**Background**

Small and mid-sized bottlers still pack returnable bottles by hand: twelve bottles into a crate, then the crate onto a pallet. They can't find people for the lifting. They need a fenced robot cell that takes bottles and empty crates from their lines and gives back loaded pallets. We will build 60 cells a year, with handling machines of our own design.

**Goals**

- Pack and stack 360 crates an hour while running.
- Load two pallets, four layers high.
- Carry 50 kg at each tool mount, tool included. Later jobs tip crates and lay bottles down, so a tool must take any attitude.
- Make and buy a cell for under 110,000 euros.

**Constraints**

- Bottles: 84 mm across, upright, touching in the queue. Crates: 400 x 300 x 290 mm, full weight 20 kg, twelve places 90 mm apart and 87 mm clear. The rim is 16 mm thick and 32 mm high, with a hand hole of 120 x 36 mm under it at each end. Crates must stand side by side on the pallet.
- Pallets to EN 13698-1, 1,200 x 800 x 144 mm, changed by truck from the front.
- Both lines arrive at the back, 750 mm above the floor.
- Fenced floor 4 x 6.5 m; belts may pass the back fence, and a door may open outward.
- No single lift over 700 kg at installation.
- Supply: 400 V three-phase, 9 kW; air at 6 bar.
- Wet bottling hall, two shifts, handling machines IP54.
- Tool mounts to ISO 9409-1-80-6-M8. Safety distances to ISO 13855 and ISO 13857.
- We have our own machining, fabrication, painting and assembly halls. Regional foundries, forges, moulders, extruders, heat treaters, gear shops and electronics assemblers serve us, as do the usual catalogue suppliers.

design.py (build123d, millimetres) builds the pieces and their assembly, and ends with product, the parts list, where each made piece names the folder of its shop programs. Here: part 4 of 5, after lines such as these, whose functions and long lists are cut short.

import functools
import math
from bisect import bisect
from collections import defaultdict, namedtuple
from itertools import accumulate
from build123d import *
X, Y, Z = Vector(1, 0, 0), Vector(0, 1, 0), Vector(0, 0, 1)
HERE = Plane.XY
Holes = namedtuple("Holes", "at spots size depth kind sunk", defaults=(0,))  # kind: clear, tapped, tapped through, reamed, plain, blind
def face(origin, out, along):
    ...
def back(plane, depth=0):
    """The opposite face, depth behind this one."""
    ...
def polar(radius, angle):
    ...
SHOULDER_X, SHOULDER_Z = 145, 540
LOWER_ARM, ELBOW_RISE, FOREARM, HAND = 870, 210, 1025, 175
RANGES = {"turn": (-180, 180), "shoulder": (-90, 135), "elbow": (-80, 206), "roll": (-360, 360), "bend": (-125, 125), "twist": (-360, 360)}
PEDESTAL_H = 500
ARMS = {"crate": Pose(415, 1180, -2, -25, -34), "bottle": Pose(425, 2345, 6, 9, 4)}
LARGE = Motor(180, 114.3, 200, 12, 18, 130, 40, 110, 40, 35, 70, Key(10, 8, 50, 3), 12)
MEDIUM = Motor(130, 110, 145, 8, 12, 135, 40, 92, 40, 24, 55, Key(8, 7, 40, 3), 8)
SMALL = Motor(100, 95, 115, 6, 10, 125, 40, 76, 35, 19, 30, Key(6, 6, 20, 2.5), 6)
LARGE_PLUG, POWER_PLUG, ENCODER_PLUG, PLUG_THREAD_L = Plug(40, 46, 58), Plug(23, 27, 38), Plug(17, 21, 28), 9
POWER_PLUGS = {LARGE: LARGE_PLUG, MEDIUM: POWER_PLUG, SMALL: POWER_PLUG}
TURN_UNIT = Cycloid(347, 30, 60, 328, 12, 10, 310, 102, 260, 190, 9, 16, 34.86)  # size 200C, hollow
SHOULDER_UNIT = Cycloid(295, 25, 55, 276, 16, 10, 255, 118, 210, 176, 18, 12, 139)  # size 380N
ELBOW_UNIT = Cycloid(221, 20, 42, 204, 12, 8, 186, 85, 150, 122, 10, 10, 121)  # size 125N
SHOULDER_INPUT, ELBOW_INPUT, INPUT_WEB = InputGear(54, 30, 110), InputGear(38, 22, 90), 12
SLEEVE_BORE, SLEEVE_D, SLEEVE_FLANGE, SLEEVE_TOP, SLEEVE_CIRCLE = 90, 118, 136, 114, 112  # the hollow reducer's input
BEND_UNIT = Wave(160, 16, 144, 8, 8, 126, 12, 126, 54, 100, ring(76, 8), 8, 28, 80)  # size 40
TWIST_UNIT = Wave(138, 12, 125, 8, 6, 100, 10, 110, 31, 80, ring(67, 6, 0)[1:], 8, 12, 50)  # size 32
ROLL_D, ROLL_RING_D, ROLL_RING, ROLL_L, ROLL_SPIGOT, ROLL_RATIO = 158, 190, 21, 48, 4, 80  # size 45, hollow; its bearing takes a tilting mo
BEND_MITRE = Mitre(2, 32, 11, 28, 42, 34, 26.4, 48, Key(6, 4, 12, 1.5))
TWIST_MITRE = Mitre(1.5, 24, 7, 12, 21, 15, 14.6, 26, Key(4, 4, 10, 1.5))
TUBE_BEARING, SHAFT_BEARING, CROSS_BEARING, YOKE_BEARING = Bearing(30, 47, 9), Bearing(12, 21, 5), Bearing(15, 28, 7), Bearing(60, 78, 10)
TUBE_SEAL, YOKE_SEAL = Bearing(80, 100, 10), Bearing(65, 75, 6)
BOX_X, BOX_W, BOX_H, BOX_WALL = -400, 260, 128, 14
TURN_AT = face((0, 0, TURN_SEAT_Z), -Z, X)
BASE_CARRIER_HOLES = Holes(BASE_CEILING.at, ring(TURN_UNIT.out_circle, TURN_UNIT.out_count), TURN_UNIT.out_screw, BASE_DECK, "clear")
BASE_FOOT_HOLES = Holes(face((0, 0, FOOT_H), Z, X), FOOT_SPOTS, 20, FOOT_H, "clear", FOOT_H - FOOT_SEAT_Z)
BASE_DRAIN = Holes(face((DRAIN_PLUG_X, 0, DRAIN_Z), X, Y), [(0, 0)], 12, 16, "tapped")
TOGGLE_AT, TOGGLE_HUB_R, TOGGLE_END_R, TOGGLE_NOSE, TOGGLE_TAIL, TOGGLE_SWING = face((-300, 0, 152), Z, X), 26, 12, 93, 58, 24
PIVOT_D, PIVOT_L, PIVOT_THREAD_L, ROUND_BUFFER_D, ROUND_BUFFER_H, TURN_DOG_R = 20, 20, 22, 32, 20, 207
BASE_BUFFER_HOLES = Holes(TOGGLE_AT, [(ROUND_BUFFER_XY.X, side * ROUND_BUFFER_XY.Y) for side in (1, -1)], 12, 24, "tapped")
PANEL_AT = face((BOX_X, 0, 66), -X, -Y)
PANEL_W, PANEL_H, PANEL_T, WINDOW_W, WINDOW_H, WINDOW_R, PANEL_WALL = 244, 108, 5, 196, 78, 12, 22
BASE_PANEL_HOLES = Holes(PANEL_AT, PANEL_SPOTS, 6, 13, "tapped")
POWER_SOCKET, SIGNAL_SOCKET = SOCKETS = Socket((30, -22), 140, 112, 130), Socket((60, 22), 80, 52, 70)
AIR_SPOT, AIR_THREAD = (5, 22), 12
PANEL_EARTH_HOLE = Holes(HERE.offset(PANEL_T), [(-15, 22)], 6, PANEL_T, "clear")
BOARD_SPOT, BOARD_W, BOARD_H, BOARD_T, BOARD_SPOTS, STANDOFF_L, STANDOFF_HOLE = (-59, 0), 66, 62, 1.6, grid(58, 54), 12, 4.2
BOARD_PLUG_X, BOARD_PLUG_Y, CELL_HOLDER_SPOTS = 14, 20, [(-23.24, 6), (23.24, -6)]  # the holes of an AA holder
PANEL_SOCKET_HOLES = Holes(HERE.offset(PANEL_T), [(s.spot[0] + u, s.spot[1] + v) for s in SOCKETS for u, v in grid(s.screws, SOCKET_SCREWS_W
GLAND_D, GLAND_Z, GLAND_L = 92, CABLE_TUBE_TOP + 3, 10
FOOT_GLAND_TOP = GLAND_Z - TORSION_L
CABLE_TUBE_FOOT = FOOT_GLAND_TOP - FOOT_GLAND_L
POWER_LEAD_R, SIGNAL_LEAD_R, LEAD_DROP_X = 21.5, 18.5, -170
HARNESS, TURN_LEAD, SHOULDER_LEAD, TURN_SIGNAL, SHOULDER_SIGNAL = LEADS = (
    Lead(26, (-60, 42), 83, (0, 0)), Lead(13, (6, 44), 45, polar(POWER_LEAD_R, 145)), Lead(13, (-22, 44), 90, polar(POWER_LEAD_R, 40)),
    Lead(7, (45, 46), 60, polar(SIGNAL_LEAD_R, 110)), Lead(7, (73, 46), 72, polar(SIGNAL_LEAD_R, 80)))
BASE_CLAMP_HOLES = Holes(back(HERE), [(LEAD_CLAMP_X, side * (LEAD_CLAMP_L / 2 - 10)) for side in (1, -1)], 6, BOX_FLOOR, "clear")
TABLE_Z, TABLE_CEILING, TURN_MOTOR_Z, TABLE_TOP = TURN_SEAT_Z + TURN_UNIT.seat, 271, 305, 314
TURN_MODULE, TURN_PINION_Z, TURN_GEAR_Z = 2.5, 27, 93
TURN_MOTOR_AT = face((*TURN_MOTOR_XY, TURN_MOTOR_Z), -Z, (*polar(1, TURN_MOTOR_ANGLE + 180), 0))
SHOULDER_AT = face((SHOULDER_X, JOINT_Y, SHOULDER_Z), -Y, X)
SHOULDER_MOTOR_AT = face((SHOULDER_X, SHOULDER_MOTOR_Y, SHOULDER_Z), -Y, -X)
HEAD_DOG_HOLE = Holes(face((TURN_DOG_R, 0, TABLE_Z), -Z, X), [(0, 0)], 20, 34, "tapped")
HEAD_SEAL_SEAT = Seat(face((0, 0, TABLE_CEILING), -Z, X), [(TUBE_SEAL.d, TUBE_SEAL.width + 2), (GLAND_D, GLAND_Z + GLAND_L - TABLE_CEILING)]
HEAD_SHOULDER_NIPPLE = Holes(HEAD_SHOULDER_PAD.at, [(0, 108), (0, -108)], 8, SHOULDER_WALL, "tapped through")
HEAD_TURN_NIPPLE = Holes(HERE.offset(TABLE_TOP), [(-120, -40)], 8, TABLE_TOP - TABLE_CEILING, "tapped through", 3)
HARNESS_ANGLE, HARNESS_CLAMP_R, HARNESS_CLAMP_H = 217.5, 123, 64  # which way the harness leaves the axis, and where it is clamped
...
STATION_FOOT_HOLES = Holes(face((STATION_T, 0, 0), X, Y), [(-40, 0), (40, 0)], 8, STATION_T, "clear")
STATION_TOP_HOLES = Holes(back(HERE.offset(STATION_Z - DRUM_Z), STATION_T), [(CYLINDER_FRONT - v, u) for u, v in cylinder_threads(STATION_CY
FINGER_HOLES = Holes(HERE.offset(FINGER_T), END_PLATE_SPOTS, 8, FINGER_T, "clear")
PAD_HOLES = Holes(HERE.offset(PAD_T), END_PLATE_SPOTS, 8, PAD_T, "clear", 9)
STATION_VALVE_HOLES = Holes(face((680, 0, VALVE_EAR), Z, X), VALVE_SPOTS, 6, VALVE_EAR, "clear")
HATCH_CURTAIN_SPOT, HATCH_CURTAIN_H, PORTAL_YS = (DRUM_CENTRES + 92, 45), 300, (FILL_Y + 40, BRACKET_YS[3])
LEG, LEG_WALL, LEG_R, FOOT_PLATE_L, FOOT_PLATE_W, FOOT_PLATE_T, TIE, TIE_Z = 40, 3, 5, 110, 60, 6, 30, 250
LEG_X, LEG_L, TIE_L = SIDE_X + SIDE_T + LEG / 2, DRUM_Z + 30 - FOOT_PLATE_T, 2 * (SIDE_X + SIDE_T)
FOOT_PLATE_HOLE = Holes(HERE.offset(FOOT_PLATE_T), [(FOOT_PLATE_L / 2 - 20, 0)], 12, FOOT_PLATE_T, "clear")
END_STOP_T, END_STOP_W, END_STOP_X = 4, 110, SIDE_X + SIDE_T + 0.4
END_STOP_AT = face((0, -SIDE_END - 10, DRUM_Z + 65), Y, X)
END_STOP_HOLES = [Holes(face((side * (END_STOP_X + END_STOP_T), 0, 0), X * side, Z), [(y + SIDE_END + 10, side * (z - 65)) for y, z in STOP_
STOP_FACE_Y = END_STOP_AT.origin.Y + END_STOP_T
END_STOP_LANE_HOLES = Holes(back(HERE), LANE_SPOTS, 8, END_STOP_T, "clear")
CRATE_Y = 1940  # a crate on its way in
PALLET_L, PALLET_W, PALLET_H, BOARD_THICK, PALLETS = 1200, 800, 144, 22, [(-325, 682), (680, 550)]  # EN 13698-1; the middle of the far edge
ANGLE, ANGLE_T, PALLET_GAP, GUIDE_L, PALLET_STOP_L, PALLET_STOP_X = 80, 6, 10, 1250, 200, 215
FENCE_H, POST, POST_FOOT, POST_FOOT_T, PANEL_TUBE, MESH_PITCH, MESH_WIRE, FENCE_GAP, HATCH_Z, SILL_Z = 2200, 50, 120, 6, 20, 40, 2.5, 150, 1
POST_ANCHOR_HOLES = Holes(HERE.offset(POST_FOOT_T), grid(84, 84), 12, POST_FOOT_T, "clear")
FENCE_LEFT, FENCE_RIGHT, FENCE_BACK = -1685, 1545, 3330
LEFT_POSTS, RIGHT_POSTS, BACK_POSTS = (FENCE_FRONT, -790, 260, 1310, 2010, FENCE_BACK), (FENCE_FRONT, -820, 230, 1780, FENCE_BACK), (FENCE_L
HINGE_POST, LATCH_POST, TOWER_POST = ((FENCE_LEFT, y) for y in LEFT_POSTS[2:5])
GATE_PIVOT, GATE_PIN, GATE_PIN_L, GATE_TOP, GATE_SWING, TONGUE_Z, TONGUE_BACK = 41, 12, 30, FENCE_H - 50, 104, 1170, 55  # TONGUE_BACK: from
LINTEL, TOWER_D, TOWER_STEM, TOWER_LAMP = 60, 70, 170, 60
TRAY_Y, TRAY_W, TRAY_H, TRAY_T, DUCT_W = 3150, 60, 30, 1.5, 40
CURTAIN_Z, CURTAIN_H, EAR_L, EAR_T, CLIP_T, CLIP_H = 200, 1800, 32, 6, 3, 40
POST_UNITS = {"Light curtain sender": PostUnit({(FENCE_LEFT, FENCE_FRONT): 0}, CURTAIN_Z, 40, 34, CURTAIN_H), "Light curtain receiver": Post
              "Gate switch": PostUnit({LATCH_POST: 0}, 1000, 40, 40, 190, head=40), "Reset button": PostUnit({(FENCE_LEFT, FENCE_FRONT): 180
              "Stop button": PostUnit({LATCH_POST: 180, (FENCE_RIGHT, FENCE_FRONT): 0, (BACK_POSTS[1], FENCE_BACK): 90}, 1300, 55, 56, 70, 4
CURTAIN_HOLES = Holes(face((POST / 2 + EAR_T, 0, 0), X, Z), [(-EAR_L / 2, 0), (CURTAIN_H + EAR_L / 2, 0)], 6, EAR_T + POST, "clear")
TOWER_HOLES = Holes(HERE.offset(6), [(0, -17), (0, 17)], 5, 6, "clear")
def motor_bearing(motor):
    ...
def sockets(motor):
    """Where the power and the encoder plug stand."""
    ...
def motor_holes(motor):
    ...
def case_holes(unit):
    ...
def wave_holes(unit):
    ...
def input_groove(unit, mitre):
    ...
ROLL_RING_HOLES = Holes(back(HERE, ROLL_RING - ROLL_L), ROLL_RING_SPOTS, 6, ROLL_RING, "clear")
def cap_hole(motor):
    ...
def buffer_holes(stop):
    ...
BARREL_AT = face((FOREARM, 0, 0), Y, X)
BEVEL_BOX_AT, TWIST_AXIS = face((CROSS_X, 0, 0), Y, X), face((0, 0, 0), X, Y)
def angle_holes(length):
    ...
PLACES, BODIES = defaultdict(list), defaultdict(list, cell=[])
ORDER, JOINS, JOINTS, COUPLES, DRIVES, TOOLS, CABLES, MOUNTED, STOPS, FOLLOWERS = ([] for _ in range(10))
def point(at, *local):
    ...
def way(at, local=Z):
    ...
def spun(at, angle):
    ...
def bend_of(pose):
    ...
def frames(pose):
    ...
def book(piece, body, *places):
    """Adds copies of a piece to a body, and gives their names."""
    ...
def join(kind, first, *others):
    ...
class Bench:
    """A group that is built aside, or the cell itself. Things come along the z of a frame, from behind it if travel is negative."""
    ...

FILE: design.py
def hinge(name, on, moves, at, **more):
    JOINTS.append({"name": name, "type": "hinge", "on": on, "moves": moves, "at": point(at, 0, 0, 0), "axis": way(at), **more})


def slide(name, on, at, stroke, **more):
    """A body that moves along a frame's y, on a slide of the same name."""
    JOINTS.append({"name": name, "type": "slide", "on": on, "moves": name, "at": point(at, 0, 0, 0), "axis": way(at, Y), "range": [0, stroke], **more})


def shaft(name, on, at):
    """A body that turns all round, on a hinge of the same name."""
    hinge(name, on, name, at)


def couple(follows, drive, ratio, *between, **more):
    COUPLES.append({"follows": follows, "drive": drive, "ratio": round(ratio, 6), "between": list(between), **more})


def share(name, on, at, ball_set, drive, ratio, *between):
    """The wrist's gears ride on the forearm and the wrist as planets do, so some shafts turn with two or three axes. Each further axis."""
    for names in BODIES.values():
        names[:] = [other for other in names if other != ball_set]
    BODIES[name].append(ball_set)
    shaft(name, on, at)
    couple(name, drive, ratio, *between, planet=True)
    return name


MOTOR_NAMES = {LARGE: "Large motor", MEDIUM: "Elbow motor", SMALL: "Wrist motor"}
MotorCopies = namedtuple("MotorCopies", "stator rotor gear bearings")


def fit_motor(host, name, motor, body, at, gear, gear_end, end_screw, screw, angle=0, cap=None, path=((0, 0, -130),)):
    """A servo motor with its gear keyed on and screwed to the shaft's end; it goes in and comes out with that gear."""
    bench, piece, rotor_body = Bench(f"{name} motor"), MOTOR_NAMES[motor], f"{name} rotor"
    turning, bearings = spun(at, angle), book(f"{piece} bearing", body, at * Pos(0, 0, -3 - motor_bearing(motor).width), at * Pos(0, 0, 3 - motor.stator))
    stator, rotor = book(f"{piece} stator", body, at) + book(f"{piece} rotor", rotor_body, turning)
    bench.put([stator, rotor, *bearings, *book(f"{piece} brake", body, at), *book(f"{piece} encoder", body, at)])
    gear = bench.fit(gear, rotor_body, turning, 90)
    if cap:
        end = turning * Pos(0, 0, gear_end)
        bench.fit(cap, rotor_body, end, 10)
        bench.fit(f"Countersunk screw M{motor.end_screw}x{end_screw}", rotor_body, end * cap_hole(motor).at.location, end_screw + 2)
    else:
        bench.screws(rotor_body, turning, Holes(HERE.offset(gear_end), [(0, 0)], motor.end_screw, 0, "clear"), end_screw)
    host.take(bench, at, path=path)
    host.screws(body, at, motor_holes(motor), screw)
    for plug, socket in zip(("Large power plug" if motor is LARGE else "Power plug", "Encoder plug"), sockets(motor)):
        host.fit(plug, body, at * socket.location, 12)
    if motor is not SMALL:
        shaft(rotor_body, body, at)
    return MotorCopies(stator, rotor, gear, bearings)


def cycloid(piece, unit, case_body, case_at, carrier_body, carrier_at):
    races = (case_at * Pos(0, 0, z) for z in (-36, 4 - unit.length))
    return book(f"{piece} case", case_body, case_at) + book(f"{piece} carrier", carrier_body, carrier_at) + book(f"{piece} main bearing", case_body, *races)


def strain_wave(piece, unit, at, bodies, output_at, input_at):
    fixed, output, driven = bodies
    return (book(f"{piece} circular spline", fixed, at) + book(f"{piece} flexspline", output, output_at) + book(f"{piece} wave generator", driven, input_at)
            + book(f"{piece} cross roller", fixed, at * Pos(0, 0, unit.flange + 2)))


def drive(joint, motor, rated, peak, speed, **more):
    DRIVES.append({"joint": joint, "by": [motor.stator, motor.rotor], "rated": rated, "peak": peak, "speed": speed, "brake": True, **more})


def fit_pedestal(arm, f, cell):
    bench, floor = Bench(f"{arm} pedestal"), f.base * Pos(0, 0, -PEDESTAL_H)
    top = f.base * Pos(0, 0, -TOP_PLATE_T)
    plate = bench.fit("Floor plate", "cell", floor)
    column = bench.fit("Column", "cell", floor * Pos(0, 0, FLOOR_PLATE_T), 20)
    top_plate = bench.fit("Top plate", "cell", top, 20)
    join("weld", column, plate, top_plate)  # MAG fillets, 8 mm, tight all round
    bench.dowels("cell", top, TOP_PLATE_DOWELS, 35, top_plate)
    cell.take(bench, floor, 100)
    MOUNTED.extend([plate, *cell.fit_all("Anchor M20", "cell", floor * ANCHOR_HOLES.at.location, ANCHOR_HOLES.spots, 40)])

def fit_base(arm, f):
    bench, plate = Bench(f"{arm} base"), Bench(f"{arm} connector plate")
    base = bench.fit("Base", "cell", f.base)
    join("press", bench.fit("Cable tube", "cell", f.base, PEDESTAL_H), base)
    bench.fit("Drain plug", "cell", f.base * BASE_DRAIN.at.location, 40)
    bench.fit("Lead clamp", "cell", f.base, path=[(130, 0, 0), (0, 0, -100)])
    bench.screws("cell", f.base, BASE_CLAMP_HOLES, 25)
    at = f.base * PANEL_AT.location
    outside, board = at * Pos(0, 0, PANEL_T), at * Pos(*BOARD_SPOT) * back(HERE, STANDOFF_L - PANEL_T).location
    panel = plate.fit("Connector plate", "cell", at)
    join("press", panel, *plate.fit_all("Standoff", "cell", outside * Pos(*BOARD_SPOT) * back(HERE).location, BOARD_SPOTS, -15))
    for piece, socket in (("Power socket", POWER_SOCKET), ("Socket", SIGNAL_SOCKET)):
        plate.fit(piece, "cell", outside * Pos(*socket.spot), 25)
    plate.screws("cell", at, PANEL_SOCKET_HOLES, 8, 4)
    plate.fit("Air inlet", "cell", outside * Pos(*AIR_SPOT), 25)
    plate.fit("Air inlet nut", "cell", at * Pos(*AIR_SPOT) * back(HERE).location, 20)
    plate.screws("cell", at, PANEL_EARTH_HOLE, 16)
    plate.fit("Nut M6", "cell", at * Pos(*PANEL_EARTH_HOLE.spots[0]) * back(HERE).location, 15)
    plate.fit("Encoder board", "cell", board, 10)
    plate.screws("cell", board, Holes(HERE.offset(BOARD_T), BOARD_SPOTS, 3, BOARD_T, "clear"), 6)
    bench.take(plate, at, 40)
    bench.screws("cell", f.base, BASE_PANEL_HOLES, 16, PANEL_T)
    return bench


def fit_turn_stop(arm, f, bench):
    name, at = f"{arm} turn toggle", f.base * TOGGLE_AT.location
    dog, = bench.screws(f"{arm} head", f.head, HEAD_DOG_HOLE, 30)
    toggle = bench.fit("Turn toggle", name, at, path=[(-100, 0, 0)])
    bench.fit("Pivot screw", "cell", at, 50)
    buffers = bench.fit_all("Round buffer", "cell", at, BASE_BUFFER_HOLES.spots, 30)
    bench.screws("cell", f.base, BASE_BUFFER_HOLES, 40, ROUND_BUFFER_H)
    hinge(name, "cell", name, at, range=[-TOGGLE_SWING, TOGGLE_SWING])
    FOLLOWERS.append({"joint": name, "between": [toggle, dog], "pushed": True})
    STOPS.extend({"joint": name, "at": side * TOGGLE_SWING, "between": [toggle, buffer]} for side, buffer in zip((-1, 1), buffers))


def fit_stop(name, piece, stop, body, frame, host, sunk=0):
    bench, side = Bench(f"{name} stop"), frame * stop.holes.at.location
    bench.fit(piece, body, side)
    for holes in buffer_holes(stop):
        bench.fit("Buffer", body, side * holes.at.location, 15)
    host.take(bench, side, 100)
    host.screws(body, frame, stop.holes, 40, STOP_T - sunk)


def fit_head(arm, f):
    """Axes 1 and 2, with the base below and the lower arm beside the head."""
    bench, head, lower, centre = Bench(f"{arm} arm"), f"{arm} head", f"{arm} lower arm", f"{arm} centre gear"
    casting = bench.fit("Turning head", head, f.head)
    join("press", bench.fit("Cable gland", head, f.head, -180), casting)
    join("press", bench.fit("Cable tube seal", head, f.head * HEAD_SEAL_SEAT.at.offset(-TUBE_SEAL.width - 2).location, 180), casting)
    unit, at, gear_at = Bench(f"{arm} turn unit"), f.head * TURN_AT.location, f.head * CENTRE_GEAR_AT.location
    parts = cycloid("Turn reducer", TURN_UNIT, head, at, "cell", f.base * TURN_AT.location) + book("Turn reducer input", centre, f.head * back(CENTRE_GEAR_AT, SLEEVE_TOP).location)
    unit.put(parts)
    wheel = unit.fit("Centre gear", centre, gear_at, 10)
    unit.screws(centre, gear_at, CENTRE_GEAR_HOLES, 30)
    bench.take(unit, at, 120)
    bench.screws(head, at, case_holes(TURN_UNIT), 50)
    bench.take(fit_base(arm, f), at, 220)
    bench.screws("cell", f.base, BASE_CARRIER_HOLES, 55)
    fit_turn_stop(arm, f, bench)
    at = f.head * TURN_MOTOR_AT.location
    motor = fit_motor(bench, f"{arm} turn", LARGE, head, at, "Turn pinion", TURN_PINION_TEETH.end, 35, 35, 180 / TURN_PINION_Z, "Turn pinion cap")
    shaft(centre, head, f.head)
    couple(centre, f"{arm} turn", TURN_UNIT.ratio, parts[-1], parts[1], unit=True)
    couple(f"{arm} turn rotor", centre, TURN_GEAR_Z / TURN_PINION_Z, motor.gear, wheel)
    drive(f"{arm} turn", motor, 1960, 4900, 180)

    at = f.head * SHOULDER_AT.location
    parts = cycloid("Shoulder reducer", SHOULDER_UNIT, head, at, lower, f.lower * ELBOW_AT.location)
    bench.put(parts, at, 130)
    bench.screws(head, at, case_holes(SHOULDER_UNIT), 50)
    at = f.head * SHOULDER_MOTOR_AT.location
    motor = fit_motor(bench, f"{arm} shoulder", LARGE, head, at, "Shoulder reducer input gear", SHOULDER_INPUT.reach, 60, 35)
    couple(f"{arm} shoulder rotor", f"{arm} shoulder", -SHOULDER_UNIT.ratio, motor.gear, parts[1], unit=True)
    drive(f"{arm} shoulder", motor, 3350, 8390, 178)
    fit_stop(f"{arm} shoulder", "Stop plate", SHOULDER_STOP, head, f.head, bench)
    for holes in (HEAD_TURN_NIPPLE, HEAD_SHOULDER_NIPPLE):
        bench.grease(head, f.head, holes)
    bench.fit("Harness clamp", head, f.head * Pos(*HEAD_CLAMP_HOLE.spots[0], TABLE_TOP - HEAD_CLAMP_HOLE.sunk) * Rot(0, 0, HARNESS_ANGLE), 15)
    bench.fit("Lower arm", lower, f.lower, path=[(0, -80, 0)])
    bench.screws(lower, f.lower, SHOULDER_CUTS.holes, 45)
    return bench


def fit_cross_shaft(name, body, housing, at, bench):
    """A cross shaft goes in as a cartridge with both bearings; its mitre gear is put in separately, from inside."""
    cartridge = Bench(f"{name} cartridge")
    spindle = cartridge.fit("Cross shaft", name, at)
    cartridge.bearing("Cross bearing", (name, spindle), (body, None), at * Pos(0, 0, CROSS_SEAT_Y), -40)
    rings = cartridge.bearing("Cross bearing", (name, spindle), (body, housing), at * Pos(0, 0, CROSS_OUTER_Y), 40)
    for seat in CROSS_KEYSEATS:
        cartridge.key(name, at, seat)
    bench.take(cartridge, at, 90)
    join("snap", bench.fit("Circlip", body, at * Pos(0, 0, CIRCLIP_Y), 30), housing)
    return spindle, rings[2]


def fit_forearm(arm, f):
    """The forearm with the roll unit at its root, and the shafts and gears that drive the wrist."""
    bench, elbow, forearm, wrist, flange = Bench(f"{arm} forearm"), *(f"{arm} {link}" for link in ("elbow", "forearm", "wrist", "flange"))
    tube_body, shaft_body, roll_input, bend_input, twist_input, first, second = (f"{arm} {n}" for n in ("drive tube", "drive shaft", "roll input", "bend input", "twist input", "first cross shaft", "second cross shaft"))
    along = f.forearm * SHAFTS_AT.location
    station = lambda x: along * Pos(0, 0, x)
    casting = bench.fit("Forearm", forearm, f.forearm)

    shafts = Bench(f"{arm} shafts")
    tube = shafts.fit("Drive tube", tube_body, along)
    spindle = shafts.fit("Drive shaft", shaft_body, along, -760)
    shaft_balls = shafts.bearing("Shaft bearing", (shaft_body, spindle), (tube_body, None), station(TUBE_X), -30)[2]
    shafts.bearing("Shaft bearing", (shaft_body, spindle), (tube_body, tube), station(TUBE_END - SHAFT_BEARING.width), 30)
    rear = shafts.bearing("Tube bearing", (tube_body, tube), (forearm, None), station(REAR_BEARING_X), -150)
    shafts.clip(tube_body, along, DRIVE_TUBE.grooves[1], tube, 150)
    join("press", shafts.fit("Bearing plate", forearm, station(PLATE_X), 620), rear[1])
    bench.take(shafts, along, -640)
    bench.bearing("Tube bearing", (tube_body, tube), (forearm, casting), station(FRONT_BEARING_X), 130)
    bench.key(tube_body, along, TUBE_KEYSEATS[1])
    bench.key(shaft_body, along, SHAFT_KEYSEATS[1], 100)
    apex = f.forearm * face((FOREARM, 0, 0), -X, -Y).location
    bend_pinion = bench.fit("Bend mitre gear", tube_body, apex, path=[(0, 0, -37), (110, 0, 0)])
    bench.clip(tube_body, along, DRIVE_TUBE.grooves[2], tube, 100)
    twist_pinion = bench.fit("Twist mitre gear", shaft_body, apex, -100)
    bench.clip(shaft_body, along, DRIVE_SHAFT.grooves[1], spindle, 100)
    join("press", bench.fit("End cap", forearm, f.forearm * FOREARM_FRONT.at.offset(-END_CAP_T).location, 12), casting)

    first_angle = 180 / TWIST_MITRE.teeth
    first_at = f.forearm * spun(BARREL_AT, first_angle)
    first_mitre, = book("Twist mitre gear", first, first_at)
    bench.put([first_mitre], f.forearm, path=[(14, 0, 0), (0, -120, 0)])
    first_shaft, first_balls = fit_cross_shaft(first, forearm, casting, first_at, bench)
    bench.clip(first, first_at, CROSS_SHAFT.grooves[0], first_shaft, 100)

    unit, at, half_pitch = Bench(f"{arm} bend unit"), f.forearm * BEND_AT.location, 180 / BEND_MITRE.teeth
    bend_unit = strain_wave("Bend reducer", BEND_UNIT, at, (forearm, wrist, bend_input), f.wrist * face((0, BEND_SEAT_Y, 0), -Y, X).location, spun(at, half_pitch))
    unit.put(bend_unit)
    bend_wheel = unit.fit("Bend mitre gear", bend_input, spun(at, half_pitch) * Pos(0, 0, BEND_SEAT_Y), -40)
    unit.clip(bend_input, spun(at, half_pitch), input_groove(BEND_UNIT, BEND_MITRE), bend_unit[2], 10)
    bench.take(unit, at, 60)
    bench.screws(forearm, at, wave_holes(BEND_UNIT), 30)
    shaft(bend_input, forearm, at)

    hand = Bench(f"{arm} wrist")
    housing = hand.fit("Wrist housing", wrist, f.wrist)
    yoke = f.wrist * face((0, YOKE_BEARING_Y, 0), Y, X).location
    join("press", hand.fit("Yoke seal", wrist, yoke * back(HERE).location, -50), housing)
    second_angle = 180 + 180 / CHEEK_GEAR_Z - first_angle - bend_of(ARMS[arm])
    second_at = f.wrist * spun(BEVEL_BOX_AT, second_angle)
    second_shaft, _ = fit_cross_shaft(second, wrist, housing, second_at, hand)
    second_mitre, = book("Twist mitre gear", second, second_at)
    hand.put([second_mitre], f.wrist, path=[(0, -16, 0), (110, 0, 0)])
    hand.clip(second, second_at, CROSS_SHAFT.grooves[0], second_shaft, path=[(0, 0, -8), tuple(Vector(110, 0).rotate(Axis.Z, -second_angle))])
    unit, at = Bench(f"{arm} twist unit"), f.wrist * TWIST_AT.location
    input_at = f.wrist * spun(face((TWIST_SEAT_X, 0, 0), X, Y), first_angle - second_angle)
    twist_unit = strain_wave("Twist reducer", TWIST_UNIT, at, (wrist, flange, twist_input), f.flange * Pos(0, 0, TWIST_SEAT_X - HAND), input_at)
    unit.put(twist_unit)
    twist_wheel = unit.fit("Twist mitre gear", twist_input, input_at * Pos(0, 0, CROSS_X - TWIST_SEAT_X), -25)
    unit.clip(twist_input, input_at, input_groove(TWIST_UNIT, TWIST_MITRE), twist_unit[2], 10)
    hand.take(unit, at, 70)
    hand.screws(wrist, at, wave_holes(TWIST_UNIT), 20)
    shaft(twist_input, wrist, at)
    tool_flange = hand.fit("Tool flange", flange, f.flange, 15)
    hand.screws(flange, f.flange, FLANGE_FIXING_HOLES, 20)
    hand.dowels(flange, f.flange, FLANGE_PIN_HOLE, 16, tool_flange)
    hand.dowels(wrist, f.wrist, WRIST_PAD_DOWEL, 16, housing)
    hand.grease(wrist, f.wrist, *WRIST_PORTS, flush=True)
    bench.grease(forearm, f.forearm, *BARREL_PORTS, flush=True)
    join("press", bench.fit("Seal sleeve", forearm, f.forearm * BARREL_AT.offset(BARREL_Y).location, 60), casting)
    bench.take(hand, yoke, 240)
    bench.bearing("Yoke bearing", (forearm, casting), (wrist, housing), yoke, 50)
    join("snap", bench.fit("Yoke circlip", wrist, yoke * Pos(0, 0, YOKE_BEARING.width), 40), housing)
    cup = f.wrist * CUP_AT.location
    bench.fit("Wrist cheek", wrist, cup, 70)
    bench.screws(wrist, cup, CUP_OUTPUT_HOLES, 25)
    bench.screws(wrist, cup, CUP_PAD_HOLES, 40)
    cheek_gears = [bench.fit("Cheek gear", body, at * Pos(0, 0, CHEEK_GEAR_Y), 25) for body, at in ((first, first_at), (second, second_at))]
    for body, at, cross_shaft in ((first, first_at, first_shaft), (second, second_at, second_shaft)):
        bench.clip(body, at, CROSS_SHAFT.grooves[1], cross_shaft, 10)
    bench.fit("Wrist cover", wrist, f.wrist * CHEEK_AT.location, 15)
    bench.screws(wrist, f.wrist * CHEEK_AT.location, COVER_HOLES, 14)
    bench.fit_all("Grease plug", wrist, f.wrist * CHEEK_AT.location * COVER_PLUG_HOLES.at.location, COVER_PLUG_HOLES.spots, 12)

    at, case = f.forearm * face((ROLL_X, 0, 0), X, Y).location, f.elbow * CASE_AT.location
    roll_unit = (book("Roll reducer circular spline", elbow, at) + book("Roll reducer output", forearm, at) + book("Roll reducer wave generator", roll_input, station(ROLL_X))
                 + book("Roll reducer cross roller", elbow, at * Pos(0, 0, 26)))
    bench.put(roll_unit, at, -150)
    bench.screws(forearm, at, ROLL_RING_HOLES, 35)
    bench.fit("Roll housing", elbow, case, -150)
    bench.screws(elbow, case, ROLL_UNIT_HOLES, 25)
    bench.key(tube_body, along, TUBE_KEYSEATS[0])
    bench.key(shaft_body, along, SHAFT_KEYSEATS[0])
    wheels = {}
    for axis, body, seat, frame, groove in (("roll", roll_input, roll_unit[2], station(ROLL_X), ROLL_GROOVE), ("bend", tube_body, tube, along, DRIVE_TUBE.grooves[0]), ("twist", shaft_body, spindle, along, DRIVE_SHAFT.grooves[0])):
        wheels[axis] = bench.fit(f"{axis.title()} wheel", body, station(WHEEL_X[axis]), -60), body
        bench.clip(body, frame, groove, seat, 50)

    shaft(roll_input, elbow, along)
    shaft(tube_body, forearm, along)
    shaft(shaft_body, share(f"{arm} drive shaft, bend share", forearm, along, shaft_balls, f"{arm} first cross shaft, bend share", 1, twist_pinion, first_mitre), along)
    shaft(first, share(f"{arm} first cross shaft, bend share", forearm, first_at, first_balls, f"{arm} bend", -1, *cheek_gears), first_at)
    shaft(second, wrist, second_at)
    couple(roll_input, f"{arm} roll", -ROLL_RATIO, roll_unit[2], roll_unit[1], unit=True)
    couple(bend_input, f"{arm} bend", -BEND_UNIT.ratio, bend_unit[2], bend_unit[1], unit=True)
    couple(tube_body, bend_input, 1, bend_pinion, bend_wheel)
    couple(twist_input, f"{arm} twist", -TWIST_UNIT.ratio, twist_unit[2], twist_unit[1], unit=True)
    couple(second, twist_input, -1, second_mitre, twist_wheel)
    couple(first, second, -1, *cheek_gears)
    couple(shaft_body, first, 1, twist_pinion, first_mitre)
    return bench, wheels


def fit_elbow(arm, f):
    """The elbow housing with four motors, the forearm and the hose pack."""
    bench, elbow, forearm = Bench(f"{arm} upper arm"), f"{arm} elbow", f"{arm} forearm"
    casting = bench.fit("Elbow housing", elbow, f.elbow)
    case, motors = f.elbow * CASE_AT.location, {}
    bench.dowels(elbow, f.elbow, CASE_DOWELS, 20, casting)
    front, wheels = fit_forearm(arm, f)
    bench.take(front, case, 90)
    bench.screws(elbow, case, ROLL_CASE_HOLES, 35, aside=(150, 0))
    bench.grease(elbow, f.elbow, *CASE_PORTS)
    for axis, screw in (("twist", 25), ("bend", 40), ("roll", 60)):
        at, angle = f.elbow * WRIST_MOTORS_AT[axis].location, WRIST_MOTOR_ANGLES[axis]
        mesh = angle + 180 + (180 + angle * WRIST_WHEEL_Z) / WRIST_PINION_Z + (180 if axis == "twist" else 90)
        path = [(0, 0, -50), (150, 0, 0)] if axis == "twist" else [(0, 0, -130)]
        motors[axis] = fit_motor(bench, f"{arm} {axis}", SMALL, elbow, at, f"{axis.title()} pinion", PINION_TEETH[axis].end, screw, 20, mesh, "Wrist pinion cap", path)
    for axis, rating, riding_on in (("roll", (235, 670, 250), ()), ("bend", (235, 670, 250), ("roll",)), ("twist", (148, 280, 360), ("roll", "bend"))):
        motor, (wheel, wheel_body), ratio, on, at = motors[axis], wheels[axis], -WRIST_WHEEL_Z / WRIST_PINION_Z, elbow, f.elbow * WRIST_MOTORS_AT[axis].location
        for other, ball_set in zip(riding_on, motor.bearings):
            on = share(f"{arm} {axis} rotor, {other} share", on, at, ball_set, f"{arm} roll" if other == "roll" else f"{arm} drive shaft, bend share", ratio, motor.gear, wheel)
        shaft(f"{arm} {axis} rotor", on, at)
        couple(f"{arm} {axis} rotor", wheel_body, ratio, motor.gear, wheel)
        # The twist motor turns with the bend axis as well as with the roll axis
        drive(f"{arm} {axis}", motor, *rating, **({"with": f"{arm} {riding_on[0]}"} if riding_on else {}))

    at = f.elbow * ELBOW_AT.location
    parts = cycloid("Elbow reducer", ELBOW_UNIT, elbow, at, f"{arm} lower arm", f.lower * Pos(0, 0, LOWER_ARM) * ELBOW_AT.location)
    bench.put(parts, at, 100)
    bench.screws(elbow, at, case_holes(ELBOW_UNIT), 40)
    at = f.elbow * ELBOW_MOTOR_AT.location
    motor = fit_motor(bench, f"{arm} elbow", MEDIUM, elbow, at, "Elbow reducer input gear", ELBOW_INPUT.reach, 50, 30)
    bench.grease(elbow, f.elbow, ELBOW_NIPPLE)
    fit_stop(f"{arm} elbow", "Elbow stop plate", ELBOW_STOP, elbow, f.elbow, bench, ELBOW_STOP_SEATS.sunk)
    couple(f"{arm} elbow rotor", f"{arm} elbow", -ELBOW_UNIT.ratio, motor.gear, parts[1], unit=True)
    drive(f"{arm} elbow", motor, 1225, 3060, 178)

    pack, at, hood = Bench(f"{arm} hose pack"), f.elbow * BRACKET_AT.location, f.elbow * HOOD_AT.location
    box = at * SLOPE.location
    pack.put(book("Hose box", elbow, box) + book("Hose guide", elbow, *(box * Pos(*spot) for spot in GUIDE_SPOTS)))
    pack.fit("Hose bracket", elbow, at, path=[tuple(SLOPE_OUT * -30)])
    pack.screws(elbow, at, Holes(back(SLOPE, BRACKET_T), [(u, -v) for u, v in BRACKET_BOX_HOLES.spots], 8, BRACKET_T, "clear"), 20)
    bench.take(pack, at, 150)
    bench.screws(elbow, at, BRACKET_FOOT_HOLES, 20)
    bench.fit("Junction box", elbow, hood, 20)
    bench.screws(elbow, at, BRACKET_JUNCTION_HOLES, 10, 4)
    bench.fit("Hood", elbow, hood, 70)
    bench.screws(elbow, hood, HOOD_HOLES, 8)
    bench.fit("Hose clamp", elbow, at * BRACKET_CLAMP_HOLE.at.location * Pos(*BRACKET_CLAMP_HOLE.spots[0]), 15)
    at = f.forearm * Pos(COLLAR_X, 0, 0)
    halves = bench.fit("Hose collar lower half", forearm, at * Rot(180, 0, 0), 70), bench.fit("Hose collar upper half", forearm, at, 70)
    bench.screws(forearm, at, Holes(HERE.offset(16), COLLAR_SPOTS, 8, 15, "clear"), 30)
    join("clamp", f"Forearm-{len(PLACES['Forearm'])}", *halves)
    return bench


def fit_arm(arm, cell):
    pose, f = ARMS[arm], frames(ARMS[arm])
    links = ["cell", *(f"{arm} {link}" for link in ("head", "lower arm", "elbow", "forearm", "wrist", "flange"))]
    drawn = {"turn": pose.turn, "shoulder": pose.shoulder, "elbow": pose.elbow, "roll": 0, "bend": bend_of(pose), "twist": pose.turn}
    # The ranges are the arm's own, with hard stops past those of turn, shoulder and elbow. In this cell the controller's safe zones keep it off conveyors and fence.
    for k, (axis, direction) in enumerate(zip(RANGES, (Z, Y, -Y, X, -Y, Z))):
        hinge(f"{arm} {axis}", links[k], links[k + 1], f[k + 1] * Plane((0, 0, 0), z_dir=direction).location, range=[end - drawn[axis] for end in RANGES[axis]])
    fit_pedestal(arm, f, cell)
    bench = fit_head(arm, f)
    bench.take(fit_elbow(arm, f), f.lower, path=[(0, 60, 0)])
    bench.screws(links[2], f.lower, ELBOW_CUTS.holes, 40)
    for hub, cuts in (("Shoulder", SHOULDER_CUTS), ("Elbow", ELBOW_CUTS)):
        at = f.lower * cuts.outer.at.location
        plate = bench.fit(f"{hub} cover", links[2], at, 15)
        bench.screws(links[2], f.lower, cuts.cover_holes, 12, COVER_T)
        join("snap", bench.fit(f"{hub} grommet", links[2], at, 15), plate)
    join("press", bench.fit("Foot cable gland", "cell", f.base, -40), f"Cable tube-{len(PLACES['Cable tube'])}")
    cell.take(bench, f.base, PEDESTAL_H)
    cell.screws("cell", f.base, BASE_FOOT_HOLES, 55, aside=(0, 250))
    TOOLS.append({"on": f"Tool flange-{len(PLACES['Tool flange'])}", "at": point(f.flange, 0, 0, 0), "payload_kg": 50})
    return f


def fit_tool(arm, f, cell, bench):
    """Six screws draw the tool's plate and the adapter onto the flange."""
    body = f"{arm} flange"
    cell.dowels(body, f.flange, ADAPTER_DOWEL, 16, cell.fit("Tool adapter", body, f.flange, 20))
    cell.take(bench, f.flange, 30)
    cell.screws(body, f.flange * Pos(0, 0, ADAPTER_T), Holes(HERE.offset(TOOL_PLATE_T), FLANGE_TOOL_HOLES.spots, 8, TOOL_PLATE_T, "clear"), 60)


def fit_cylinder(bench, name, on, size, at):
    unit = book(size.piece, on, at) + book(f"{size.piece} rods", name, at)
    bench.put(unit, at, 20)
    slide(name, on, at * Pos(END_PLATE_AT.origin), size.stroke)
    DRIVES.append({"joint": name, "by": unit, "rated": 630, "peak": 750, "speed": 300})  # bore 40 at 6 bar, pulling and pushing
    return at * END_PLATE_AT.location


def crate_gripper(arm, f, cell):
    bench, body, at = Bench("crate gripper"), f"{arm} flange", f.flange * Pos(0, 0, ADAPTER_T)
    bench.fit("Gripper plate", body, at)
    for name, angle in (("far jaw", 0), ("near jaw", 180)):
        under, jaw = spun(at, angle) * Pos(0, JAW_Y, TOOL_PLATE_T), Bench(name)
        end = fit_cylinder(bench, name, body, JAW_CYLINDER, under)
        bench.fit("Check valve", body, under * cylinder_ports(JAW_CYLINDER)[0].location, 10)
        plate = jaw.fit("Jaw", name, end)
        join("weld", plate, *(jaw.fit("Jaw claw", name, end * face((side * CLAW_X + CLAW_T / 2, 0, JAW_T), -X, -Y).location, path=[(0, 20, 0)]) for side in (1, -1)))  # TIG, on the outer side and both ends
        bench.take(jaw, end, 40)
        bench.screws(name, end, JAW_HOLES, 16)
    bench.screws(body, at, GRIPPER_CYLINDER_HOLES, 16)
    valve = at * GRIPPER_VALVE_HOLES.at.location
    bench.fit("Valve terminal", body, valve, 20)
    bench.screws(body, at, GRIPPER_VALVE_HOLES, 16, VALVE_EAR)
    fit_tool(arm, f, cell, bench)
    return valve

def bottle_head(arm, f, cell):
    """The hub goes onto the flange with its struts, and the frame follows from below, so a straight driver reaches every screw."""
    hub, bench, body, at = Bench("bottle hub"), Bench("bottle head"), f"{arm} flange", f.flange * Pos(0, 0, ADAPTER_T)
    hub.fit("Hub plate", body, at)
    for angle in STRUT_ANGLES:  # set in a gauge to the frame's dowels
        strut = spun(at * Pos(0, 0, TOOL_PLATE_T), angle)
        hub.fit("Strut", body, strut, 20)
        hub.screws(body, strut, STRUT_HUB_HOLES, 16)
    fit_tool(arm, f, cell, hub)
    frame = at * Pos(0, 0, TOOL_PLATE_T + STRUT_DROP)
    bench.dowels(body, frame, FRAME_DOWELS, 14, bench.fit("Head frame", body, frame))
    for k, row in enumerate(ROWS, 1):
        name, under = f"tulip row {k}", spun(frame * Pos(0, row * BOTTLE_PITCH, FRAME_T), 180 * (row > 0))
        unit, tulips, bar = book("Row slide", body, under) + book("Row slide table", name, under), Bench(name), under * Pos(0, 0, SLIDE_H + SLIDE_TABLE_T)
        bench.put(unit, at, 20)
        tulips.fit("Row bar", name, bar)
        for stem in (bar * Pos(*spot, ROW_BAR_T) for spot in ROW_SPOTS):
            tulips.put(book("Gripping tulip stem", name, stem) + book("Gripping tulip cup", name, stem), at, 20)
        tulips.screws(name, bar, ROW_STEM_HOLES, 20)
        bench.take(tulips, at, 20)
        bench.screws(name, bar, ROW_BAR_HOLES, 16)
        slide(name, body, under * Pos(0, 0, SLIDE_H / 2), abs(row) * (BOTTLE_PITCH - BOTTLE_D))
        DRIVES.append({"joint": name, "by": unit, "rated": 100, "peak": 120, "speed": 100})  # bore 16 at 6 bar
    bench.screws(body, frame, FRAME_SLIDE_HOLES, 20)
    valve = frame * FRAME_VALVE_HOLES.at.location
    bench.fit("Valve terminal", body, valve, 20)
    bench.screws(body, frame, FRAME_VALVE_HOLES, 16, VALVE_EAR)
    cell.take(bench, at, 30)
    cell.screws(body, frame, FRAME_STRUT_HOLES, 16, STRUT_T)
    return valve


def station_cylinder_at(side):
    return face((side * STATION_X, STATION_YS[side], STATION_Z), Z, Y * side).location


def fit_station(bench, at, outward):
    for side, name, piece, holes, screw in ((1, "crate stop", "Stop finger", FINGER_HOLES, 14), (-1, "crate clamp", "Clamp pad", PAD_HOLES, 16)):
        group, foot = Bench(name), at * face((side * (SIDE_X + SIDE_T), STATION_YS[side], DRUM_Z), Z, X * side).location
        group.fit("Station bracket", "cell", foot)
        end = fit_cylinder(group, name, "cell", STATION_CYLINDER, at * station_cylinder_at(side))
        group.screws("cell", foot, STATION_TOP_HOLES, 16)
        group.fit(piece, name, end, 20)
        group.screws(name, end, holes, screw)
        bench.take(group, foot, path=[(100, 0, 0)])
        bench.bolts(foot, STATION_FOOT_HOLES, 20, STATION_T + SIDE_T)
    bench.fit("Valve terminal", "cell", outward * STATION_VALVE_HOLES.at.offset(-VALVE_EAR).location, 20)
    bench.bolts(outward, STATION_VALVE_HOLES, 20, VALVE_EAR + SIDE_T)


def fit_conveyor(name, cell):
    bench, at = Bench(f"{name} conveyor"), Pos(*CONVEYORS[name])
    outward = [at * face((side * (SIDE_X + SIDE_T), 0, DRUM_Z), X * side, Y).location for side in (1, -1)]
    bed = bench.fit("Slider bed", "cell", at * Pos(0, DRUM_CENTRES / 2, BELT_Z - BELT_T - BED_T))
    sides = [bench.fit("Side plate", "cell", at * face((x, 0, DRUM_Z), X, Y).location, travel) for x, travel in ((SIDE_X, 20), (-SIDE_X - SIDE_T, -20))]
    guard = bench.fit("Nip guard", "cell", at * Pos(0, DRUM_CENTRES + SIDE_END - 10 - NIP_GUARD_L / 2, DRUM_Z - SIDE_H / 2), -20)
    for plate, side in zip(sides, outward):
        join("weld", plate, bed, guard, bench.fit("Take-up block", "cell", side * Pos(TAKE_UP_Y, 0), 20))  # TIG, stitched
    join("weld", bed, *bench.fit_all("Edge strip", "cell", at * Pos(0, DRUM_CENTRES / 2, BELT_Z - BELT_T), [(side * (SIDE_X - EDGE_STRIP_W / 2), 0) for side in (1, -1)], 30))
    if name == "crate":
        join("weld", sides[0], bench.fit("Datum plate", "cell", at * face((CRATE_W / 2, FILL_Y, STATION_Z - DATUM_T), Z, -Y).location, 20))
    feet = []
    for y in LEG_YS:
        legs = [bench.fit("Leg", "cell", at * Pos(side * LEG_X, y, FOOT_PLATE_T), path=[(side * 20, 0, 0)]) for side in (1, -1)]
        join("weld", bench.fit("Tie", "cell", at * face((-TIE_L / 2, y, TIE_Z), X, Y).location, path=[(60, 0, 0)]), *legs)
        for leg, plate, angle in zip(legs, sides, (0, 180)):
            feet.append(at * Pos(0, y) * Rot(0, 0, angle) * Pos(LEG_X + 25, 0))
            foot = bench.fit("Foot plate", "cell", feet[-1], -20)
            join("weld", leg, plate, foot)
            MOUNTED.append(foot)
    drums = []
    for end, y, open_end in (("drive", 0, -1), ("tail", DRUM_CENTRES, 1)):
        body, group, axis = f"{name} {end} drum", Bench(f"{name} {end} drum"), at * face((0, y, DRUM_Z), X, Y).location
        spindle = group.fit("Drum shaft" if end == "drive" else "Tail shaft", body, axis)
        drums.append(group.fit("Drum", body, axis, -500))
        join("weld", drums[-1], spindle)  # round both hubs
        if end == "drive":
            group.key(body, axis, DRUM_KEYSEATS[0])
        bench.take(group, at, path=[(0, 200 * open_end, 0)])
        for side in outward:
            seat = side * Pos(y, 0, 0)
            if end == "drive" and side is outward[0]:
                unit = book("Gear motor", "cell", seat) + book("Gear motor hollow shaft", body, seat)
                DRIVES.append({"joint": body, "by": unit, "rated": 38, "peak": 60, "speed": 340})  # 0.37 kW, 57 rpm
            else:
                unit = book("Flange bearing housing", "cell", seat) + book("Flange bearing insert", body, seat * Pos(0, 0, 1.5))
            bench.put(unit, seat, 110)
            for screw_at in INSERT_SCREWS_AT * unit[1].startswith("Flange"):
                bench.fit("Set screw", body, PLACES["Flange bearing insert"][-1] * screw_at.location, 12)
            bench.bolts(seat, BEARING_HOLES._replace(spots=sorted(BEARING_SPOTS, reverse=open_end < 0)), 30, BEARING_FLANGE_T + SIDE_T, [(180 * open_end, 0, 0)])
        shaft(body, "cell", axis)
    belt, = book("Belt", "cell", at)
    bench.steps.append({"put": [belt], "in_place": "threaded"})  # drawn in open, and spliced on the conveyor
    COUPLES.append({"follows": f"{name} tail drum", "drive": f"{name} drive drum", "between": drums[::-1], "belt": belt})
    for side in outward:
        bench.screws("cell", side * Pos(TAKE_UP_Y, 0), TAKE_UP_HOLE, TAKE_UP_SCREW_L, TAKE_UP_SCREW_L - (DRUM_CENTRES - BEARING_FLANGE / 2 - TAKE_UP_Y + TAKE_UP_BLOCK / 2))
    stop = at * END_STOP_AT.location
    bench.fit("End stop", "cell", stop, -60)
    for holes in END_STOP_HOLES:
        bench.bolts(stop, holes, 16, END_STOP_X + END_STOP_T - SIDE_X)

    def bolt_on(side, ys):
        bench.bolts(side, Holes(HERE.offset(BRACKET_FOOT_T), [(y, 0) for y in ys], 8, BRACKET_FOOT_T, "clear"), 20, BRACKET_FOOT_T + SIDE_T)

    def upright(side, y, z=0):
        return at * face((side * (SIDE_X + SIDE_T), y, DRUM_Z + z), X * side, Y * side).location

    if name == "crate":
        fit_station(bench, at, outward[0])
        for side, frame, curtain in zip((1, -1), outward, ("sender", "receiver")):
            brackets = book("Rail bracket", "cell", *(upright(side, y) for y in BRACKET_YS))
            bench.put(brackets, frame, 20)
            bolt_on(frame, BRACKET_YS)
            join("clamp", bench.fit("Rail", "cell", at * face((side * RAIL_X, -60, RAIL_Z), Y, X).location, RAIL_L), *brackets)
            for y in BRACKET_YS:
                bench.screws("cell", upright(side, y), RAIL_CLAMP_HOLE, 25)
            bench.fit(f"Hatch curtain {curtain}", "cell", upright(side, *HATCH_CURTAIN_SPOT), 40)
            bolt_on(upright(side, *HATCH_CURTAIN_SPOT), [0])
    else:
        bench.fit("Lane guide", "cell", at, 150)
        bench.screws("cell", stop, END_STOP_LANE_HOLES, 20)
        for frame in outward:
            bolt_on(frame, PORTAL_YS)
    bench.put(book("Photo sensor", "cell", *(upright(-1, y) for y in SENSOR_YS[name])), outward[1], 20)
    bolt_on(outward[1], SENSOR_YS[name])
    cell.take(bench, at, path=[(0, 0, 28), (0, -2600, 0)] if name == "crate" else [(0, 0, 100)])
    for foot in feet:
        MOUNTED.extend(cell.fit_all("Anchor M12", "cell", foot * FOOT_PLATE_HOLE.at.location, FOOT_PLATE_HOLE.spots, 20))
    if name == "crate":
        cell.fit("Crate", "crate on the belt", at * Pos(0, CRATE_Y, BELT_Z), 150)
        slide("crate on the belt", "cell", spun(PLACES["Crate"][0], 180), CRATE_Y - CRATE_L / 2 - STOP_FACE_Y, lifts_off=True, comes_out=True, holds_by="load")


def fit_pallet_place(x, y, cell):
    edge = PALLET_W / 2 + PALLET_GAP
    angles = [("Pallet guide", GUIDE_L, face((x + edge, y, 0), -Y, X)), ("Pallet guide", GUIDE_L, face((x - edge, y - GUIDE_L, 0), Y, -X))]
    angles += [("Pallet stop", PALLET_STOP_L, face((x + side * PALLET_STOP_X - PALLET_STOP_L / 2, y, 0), X, Y)) for side in (1, -1)]
    for piece, length, at in angles:
        holes = angle_holes(length)
        MOUNTED.append(cell.fit(piece, "cell", at, path=[(0, 100, 0)]))
        MOUNTED.extend(cell.fit_all("Anchor M12", "cell", at.location * holes.at.location, holes.spots, 20))
    cell.fit("Pallet", "cell", Pos(x, y - PALLET_L / 2), 150)  # it stands loose on the floor, between its guides


def fit_fence(cell):
    runs = [[(FENCE_LEFT, y) for y in LEFT_POSTS], [(FENCE_RIGHT, y) for y in RIGHT_POSTS], [(x, FENCE_BACK) for x in BACK_POSTS]]
    posts = {spot: book("Fence post", "cell", Pos(*spot))[0] for spot in dict.fromkeys(spot for run in runs for spot in run)}
    fence, sills = list(posts.values()), []
    MOUNTED.extend(fence)

    def panel(kind, start, end):
        return book(f"{kind} panel {round((end - start).length)}", "cell", face(start, Z, end - start))

    for a, b in (span for run in runs for span in zip(run, run[1:]) if span != (HINGE_POST, LATCH_POST)):
        along = (Vector(b) - Vector(a)).normalized()
        start, end = Vector(a) + along * POST / 2, Vector(b) - along * POST / 2
        through = [x for x, _ in CONVEYORS.values() if a[0] < x < b[0]]
        fence += panel("Hatch" if through else "Fence", start, end)
        for x in through:  # the mesh closes up beside and under a conveyor
            left = x - start.X > end.X - x
            edge = Vector(x + (SIDE_X + 25) * (-1 if left else 1), FENCE_BACK)
            flank, sill = ((start, edge), (edge, end))[::1 if left else -1]
            fence += panel("Flank", *flank)
            sills += panel("Sill", *sill)
    gate = Pos(*HINGE_POST) * Pos(0, GATE_PIVOT) * Rot(0, 0, 90)
    leaf, = book("Gate leaf", "gate", gate)
    fence += book("Gate hinge", "cell", Pos(*HINGE_POST, FENCE_GAP), Pos(*HINGE_POST, GATE_TOP + 0.5) * Rot(0, 180, 0)) + book("Gate lintel", "cell", Pos(*HINGE_POST, FENCE_H))
    fence += book("Cable tray", "cell", Pos((FENCE_LEFT + FENCE_RIGHT) / 2, TRAY_Y, FENCE_H)) + book("Cable duct", "cell", Pos(*TOWER_POST) * face((POST / 2, 0, (FENCE_H + FENCE_GAP) / 2), X, Z).location)
    cell.put([*fence, leaf], HERE, 2500)
    cell.put(sills, HERE, path=[(0, 200, 0)])
    for spot in posts:
        MOUNTED.extend(cell.fit_all("Anchor M12", "cell", Pos(*spot) * POST_ANCHOR_HOLES.at.location, POST_ANCHOR_HOLES.spots, 20))
    for piece, unit in POST_UNITS.items():
        for spot, angle in unit.posts.items():
            at = Pos(*spot, unit.z) * Rot(0, 0, angle)
            fitted = cell.fit(piece, "cell", at, path=[(80, 0, 0)])
            if unit.height == CURTAIN_H:
                cell.bolts(at, CURTAIN_HOLES, 65, CURTAIN_HOLES.depth)
            else:
                join("clamp", fitted, posts[spot])
    hinge("gate", "cell", "gate", gate * Pos(0, 0, FENCE_GAP), range=[0, GATE_SWING], holds_by="hand")
    STOPS.extend({"joint": "gate", "at": angle, "between": [leaf, other]} for angle, other in ((0, "Gate switch-1"), (GATE_SWING, posts[HINGE_POST])))
    top = Pos(*TOWER_POST, FENCE_H)
    lamps = [book(f"Signal tower {part}", "cell", top * Pos(0, 0, TOWER_STEM + k * TOWER_LAMP))[0] for k, part in enumerate(("red", "amber", "green", "sounder"))]
    cell.put(book("Signal tower foot", "cell", top) + lamps, top, 50)
    cell.screws("cell", top, TOWER_HOLES, 14, aside=(0, 60))
    return top


CELL, FRAMES, VALVES = Bench(), {}, {}
for arm_, tool_ in (("crate", crate_gripper), ("bottle", bottle_head)):
    FRAMES[arm_] = fit_arm(arm_, CELL)
    VALVES[arm_] = tool_(arm_, FRAMES[arm_], CELL)
fit_conveyor("bottle", CELL)
TOWER_AT = fit_fence(CELL)
fit_conveyor("crate", CELL)
for spot_ in PALLETS:
    fit_pallet_place(*spot_, CELL)


# ================================================================ cables and hoses
def lay(d, finish, *legs, radius=0):
    """A cable round the corners that each leg lists in its frame: (body, frame, corner, corner, ...)."""
    corners = [(body, Vector(point(at, *corner))) for body, at, *spots in legs for corner in spots]
    runs = [b - a for (_, a), (_, b) in zip(corners, corners[1:])]
    wanted = [0, *((radius or 3.2 * d) * math.tan(math.radians(a.get_angle(b)) / 2) for a, b in zip(runs, runs[1:])), 0]
    room = [run.length / max(a + b, 1) for run, a, b in zip(runs, wanted, wanted[1:])]
    through = []
    for k, (body, corner) in enumerate(corners):
        reach = wanted[k] * min(1, *room[max(k - 1, 0):k + 1])
        for run, side in [(runs[k - 1], -1)] * (k > 0) + [(runs[min(k, len(runs) - 1)], 1)] * (k < len(runs)):
            at = corner + run.normalized() * side * reach
            if not through or math.dist(through[-1][1], tuple(at)) > 2:
                through.append([body, point(HERE, *at), way(HERE, run.normalized())])
    CABLES.append({"d": d, "finish": finish, "through": through})


def to_plug(body, at, motor, power, lead):
    """The last leg of a motor's lead, straight into its plug."""
    socket, plug = (sockets(motor)[0], POWER_PLUGS[motor]) if power else (sockets(motor)[1], ENCODER_PLUG)
    return body, at * socket.location, (0, 0, plug.length + lead), (0, 0, plug.length)


def wire_arm(arm, f, hose_loop):
    head, lower, elbow, forearm, flange = (f"{arm} {link}" for link in ("head", "lower arm", "elbow", "forearm", "flange"))
    black, orange, green, pale = "black rubber", "dark grey rubber", "black plastic", "light grey plastic"
    insert, board, board_y, level = BOX_X + 15, BOX_X + 20, -BOARD_SPOT[0], PANEL_AT.origin.Z
    turn_at, shoulder_at = f.head * TURN_MOTOR_AT.location, f.head * SHOULDER_MOTOR_AT.location

    def rise(lead, finish, x, top, corners, *legs, radius=0):
        """From the connector plate through the clamp, down the column in a loop that stays still, and up through the foot gland, the cable tube and the head's gland.
        The glands are tightened with the turn at zero and 6 mm of slack in each of the four outer leads."""
        (y, z), low = lead.start, CABLE_TUBE_FOOT - lead.hang
        in_base = (x, y, z), (LEAD_DROP_X, y, z), (LEAD_DROP_X, y, low), (*lead.spot, low), (*lead.spot, FOOT_GLAND_TOP)
        lay(lead.d, finish, ("cell", f.base, *in_base), (head, f.head, (*lead.spot, GLAND_Z), (*lead.spot, top), *corners), *legs, radius=radius)

    inner, outer, top = board_y - BOARD_PLUG_X, board_y + BOARD_PLUG_X, level + BOARD_PLUG_Y
    signal_y, (root_y, root_z) = -SIGNAL_SOCKET.spot[0], HARNESS.start
    lay(8, green, ("cell", f.base, (insert, signal_y + 14, top + 12), (insert + 45, signal_y + 14, top + 12), (insert + 45, inner, top), (board, inner, top)))
    rise(TURN_LEAD, orange, insert, 370, [(-125, -15, 450), (-125, -15, 560)], to_plug(head, turn_at, LARGE, True, 75))
    rise(SHOULDER_LEAD, orange, insert, 372, [(80, 110, 372), (50, 290, 395)], to_plug(head, shoulder_at, LARGE, True, 65))
    rise(TURN_SIGNAL, green, board, 360, [(-50, 30, 590)], to_plug(head, turn_at, LARGE, False, 45))
    rise(SHOULDER_SIGNAL, green, board, 392, [(56, 110, 392), (48, 320, 440)], to_plug(head, shoulder_at, LARGE, False, 40))
    # The upper encoders' lead, the tool's lead and the air tube enter the harness at its root.
    lay(8, green, ("cell", f.base, (board, outer, top), (insert + 75, outer, top), (insert + 75, root_y, top), (insert + 75, root_y, root_z)))
    lay(8, green, ("cell", f.base, (insert, root_y, top), (insert + 30, root_y, top), (insert + 30, root_y, root_z)))
    air_y, air_z = -AIR_SPOT[0], level + AIR_SPOT[1]
    lay(8, "blue plastic", ("cell", f.base, (BOX_X + 16, air_y, air_z), (insert + 28, air_y, air_z), (insert + 60, root_y, root_z + 10)))
    earth_y, earth_z = -PANEL_EARTH_HOLE.spots[0][0], level + PANEL_EARTH_HOLE.spots[0][1]
    lay(4, "yellow plastic", ("cell", f.base, (insert, earth_y, level - 10), (insert + 20, earth_y, level - 10), (insert + 20, earth_y, earth_z), (BOX_X + 12, earth_y, earth_z)))  # earth
    entry = SHOULDER_HUB.outer - 150
    over_head, out = TABLE_TOP - HEAD_CLAMP_HOLE.sunk + HARNESS_CLAMP_H, polar(220, HARNESS_ANGLE)
    rise(HARNESS, black, insert, over_head, [(*out, over_head), (-110, -350, 400), (SHOULDER_X, entry - 20, SHOULDER_Z)],
         (lower, f.lower, (0, -168, 0), (0, -162, LOWER_ARM + 6), (0, -244, LOWER_ARM + 6)), radius=80)
    hood, side, low, high = f.elbow * HOOD_AT.location, JUNCTION_W / 2, 14, 36
    lay(FEED_HOSE_D, pale, (lower, f.lower, (0, -222, LOWER_ARM + 6), (0, -338, LOWER_ARM + 6)), (elbow, hood, (FEED_X, -270, FEED_Z), (FEED_X, -side, FEED_Z)))
    motors = {axis: f.elbow * at.location for axis, at in WRIST_MOTORS_AT.items()} | {"elbow": f.elbow * ELBOW_MOTOR_AT.location}
    for axis, power, u, v, w, *corners in (("twist", False, -40, -112, low, (10, -112, 340)), ("roll", False, -40, -112, high, (25, -80, 385)),
                                            ("roll", True, -40, 112, low, (70, 112, 368)), ("bend", False, -40, 112, high, (20, 110, 380)),
                                            ("bend", True, -24, 128, low, (200, 132, 374), (70, 130, 290)), ("twist", True, -8, 143, high, (200, 150, 396), (70, 160, 300), (70, 160, 112)),
                                            ("elbow", True, -8, 143, low, (205, 146, 374), (30, 175, 220), (10, 225, 160)), ("elbow", False, -24, 128, high, (-20, 140, 360), (-20, 290, 130))):
        lay(9 if power else 7, orange if power else green, (elbow, hood, (u, math.copysign(side, v), w), (u, v, w)), (elbow, f.elbow, *corners), to_plug(elbow, motors[axis], MEDIUM if axis == "elbow" else SMALL, power, 45))
    box = f.elbow * BRACKET_AT.location * SLOPE.location
    inlet = box * HOSE_INLET.location
    lay(FEED_HOSE_D, pale, (elbow, hood, (30, side, 26), (30, 75, 26)), (elbow, inlet, (0, 0, 160), (0, 0, 0)))
    rear, line, over = HOSE_BOX[0][0], GUIDE_SPOTS[0][1], GUIDE_Z + 8
    lay(HOSE_D, black, (elbow, box, (rear, 160, 40), (rear - 40, 160, 40), (rear - 290, 252, 15), (rear - 290, -48, 140), (rear - 40, line, over), (GUIDE_SPOTS[1][0] + 80, line, over)),
        (forearm, f.forearm, (COLLAR_X - 110, 0, RING_Z), *hose_loop), (flange, VALVES[arm], (0, 0, VALVE_H + 22 + 130), (0, 0, VALVE_H + 22)), radius=125)


wire_arm("crate", FRAMES["crate"], [(COLLAR_X + 70, 0, RING_Z), (900, -150, 215), (1110, -70, 225), (1100, 130, 170)])
wire_arm("bottle", FRAMES["bottle"], [(COLLAR_X + 90, 0, RING_Z), (1290, -260, 170), (1330, -180, -70)])
for side_ in (1, -1):  # air to both ends of each cylinder
    for lane_, high_, port_, fitting_ in zip((116, 138), (-25, -45), cylinder_ports(JAW_CYLINDER), (CHECK_VALVE_L, 0)):
        y_, low_ = JAW_Y + port_.origin.Y, TOOL_PLATE_T + CYLINDER_H / 2
        lay(6, "blue plastic", ("crate flange", FRAMES["crate"].flange * Pos(0, 0, ADAPTER_T), (side_ * VALVE_L / 2, -VALVE_Y - 22, high_), (side_ * lane_, -VALVE_Y - 22, high_),
                                (side_ * lane_, 30 - VALVE_Y, high_ + 25), (side_ * lane_, side_ * y_ - 20, high_ + 25), (side_ * lane_, side_ * y_, low_), (side_ * (CYLINDER_W / 2 + fitting_), side_ * y_, low_)))
for k_, row_ in enumerate(ROWS, 1):  # air to each row of tulips, and to both ends of its slide
    y_, at_, edge_ = row_ * BOTTLE_PITCH, FRAMES["bottle"].flange * Pos(0, 0, ADAPTER_T + TOOL_PLATE_T + STRUT_DROP), FRAME / 2 - 16 + VALVE_W / 2
    lay(6, "blue plastic", ("bottle flange", at_, (edge_, y_ / 5, -44), (edge_ + 60, y_ / 5, -44)), (f"tulip row {k_}", at_, (edge_ + 50, y_, 80), (BOTTLE_PITCH + STEM_D / 2, y_, 80)))
    for x_ in (0, -BOTTLE_PITCH):
        lay(6, "blue plastic", (f"tulip row {k_}", at_, (x_ + BOTTLE_PITCH - STEM_D / 2, y_, 80), (x_ + STEM_D / 2, y_, 80)))
    for port_ in (y_ - 15, y_ + 15):
        lay(4, "blue plastic", ("bottle flange", at_, (edge_, port_ / 6, -20), (edge_ + 25, port_ / 6, -20), (edge_ + 20, port_, FRAME_T + 10), (SLIDE_L / 2, port_, FRAME_T + 10)))
at_, x_, y_ = Pos(*CONVEYORS["crate"]), SIDE_X + SIDE_T, STATION_VALVE_HOLES.at.origin.X
for k_, port_ in enumerate(cylinder_ports(STATION_CYLINDER)):  # air to the stop, and under the belt to the clamp
    stop_, clamp_ = ((station_cylinder_at(side_) * port_.location).position for side_ in (1, -1))
    out_, under_ = x_ + 45 - 20 * k_, DRUM_Z - SIDE_H / 2 - 40 + 15 * k_
    lay(6, "blue plastic", ("cell", at_, (out_, y_ + VALVE_L / 2, DRUM_Z + 20), (out_, stop_.Y + 45, DRUM_Z + 20), stop_ + Y * 45, stop_))
    lay(6, "blue plastic", ("cell", at_, (out_, y_, DRUM_Z - VALVE_W / 2), (out_, y_, under_), (-out_ + 12, clamp_.Y - 45, under_), (-out_ + 12, clamp_.Y - 45, BELT_Z), clamp_ - Y * 45, clamp_))
lay(16, "black rubber", ("cell", at_, (x_ + VALVE_H + 22, y_, DRUM_Z), (x_ + 150, y_, DRUM_Z), (x_ + 150, y_, 8), (x_ + 150, y_ + 200, 8)))
for name_, spot_ in CONVEYORS.items():  # to the cabinet's floor duct
    lay(10, "black rubber", ("cell", Pos(*spot_) * Pos(SIDE_X + SIDE_T + 66, 200, 0), (0, 0, DRUM_Z), (0, 60, DRUM_Z), (-16, 60, 12), (120, 60, 5)))
    for y_ in SENSOR_YS[name_]:
        lay(4, "black rubber", ("cell", Pos(*spot_) * Pos(-SIDE_X - SIDE_T - 24, y_, 0), (0, 0, SENSOR_Z - 16), (0, 0, 2), (60, 0, 2)))
for unit_ in POST_UNITS.values():
    for spot_, angle_ in unit_.posts.items():
        lay(6, "black rubber", ("cell", spun(Pos(*spot_), angle_) * Pos(POST / 2 + CLIP_T + unit_.depth / 2, 0), (0, 0, unit_.z), (0, 0, POST_FOOT_T + 4), (50, 0, 3), (50, -300 if angle_ else 300, 3)))
for side_ in (1, -1):
    lay(5, "black rubber", ("cell", at_ * Pos(side_ * (x_ + 4), HATCH_CURTAIN_SPOT[0] - 13), (0, 0, BELT_Z + 50), (0, -240, BELT_Z + 50), (0, -240, 3), (side_ * -80, -240, 3)))
lay(7, "black rubber", ("cell", TOWER_AT, (11, 0, 40), (40, -8, 40), (40, -8, 14 - FENCE_H), (200, -8, 4 - FENCE_H)))
# The cell's air comes over the tray, along the fence and down the duct.
lay(12, "blue plastic", ("cell", HERE, (FENCE_RIGHT, TRAY_Y, FENCE_H + 8), (FENCE_LEFT + 400, TRAY_Y, FENCE_H + 8), (FENCE_LEFT + 40, TRAY_Y, FENCE_H + 50)),
    ("cell", TOWER_AT, (40, 700, 30), (40, 8, 30), (40, 8, 16 - FENCE_H), (200, 8, 6 - FENCE_H)))
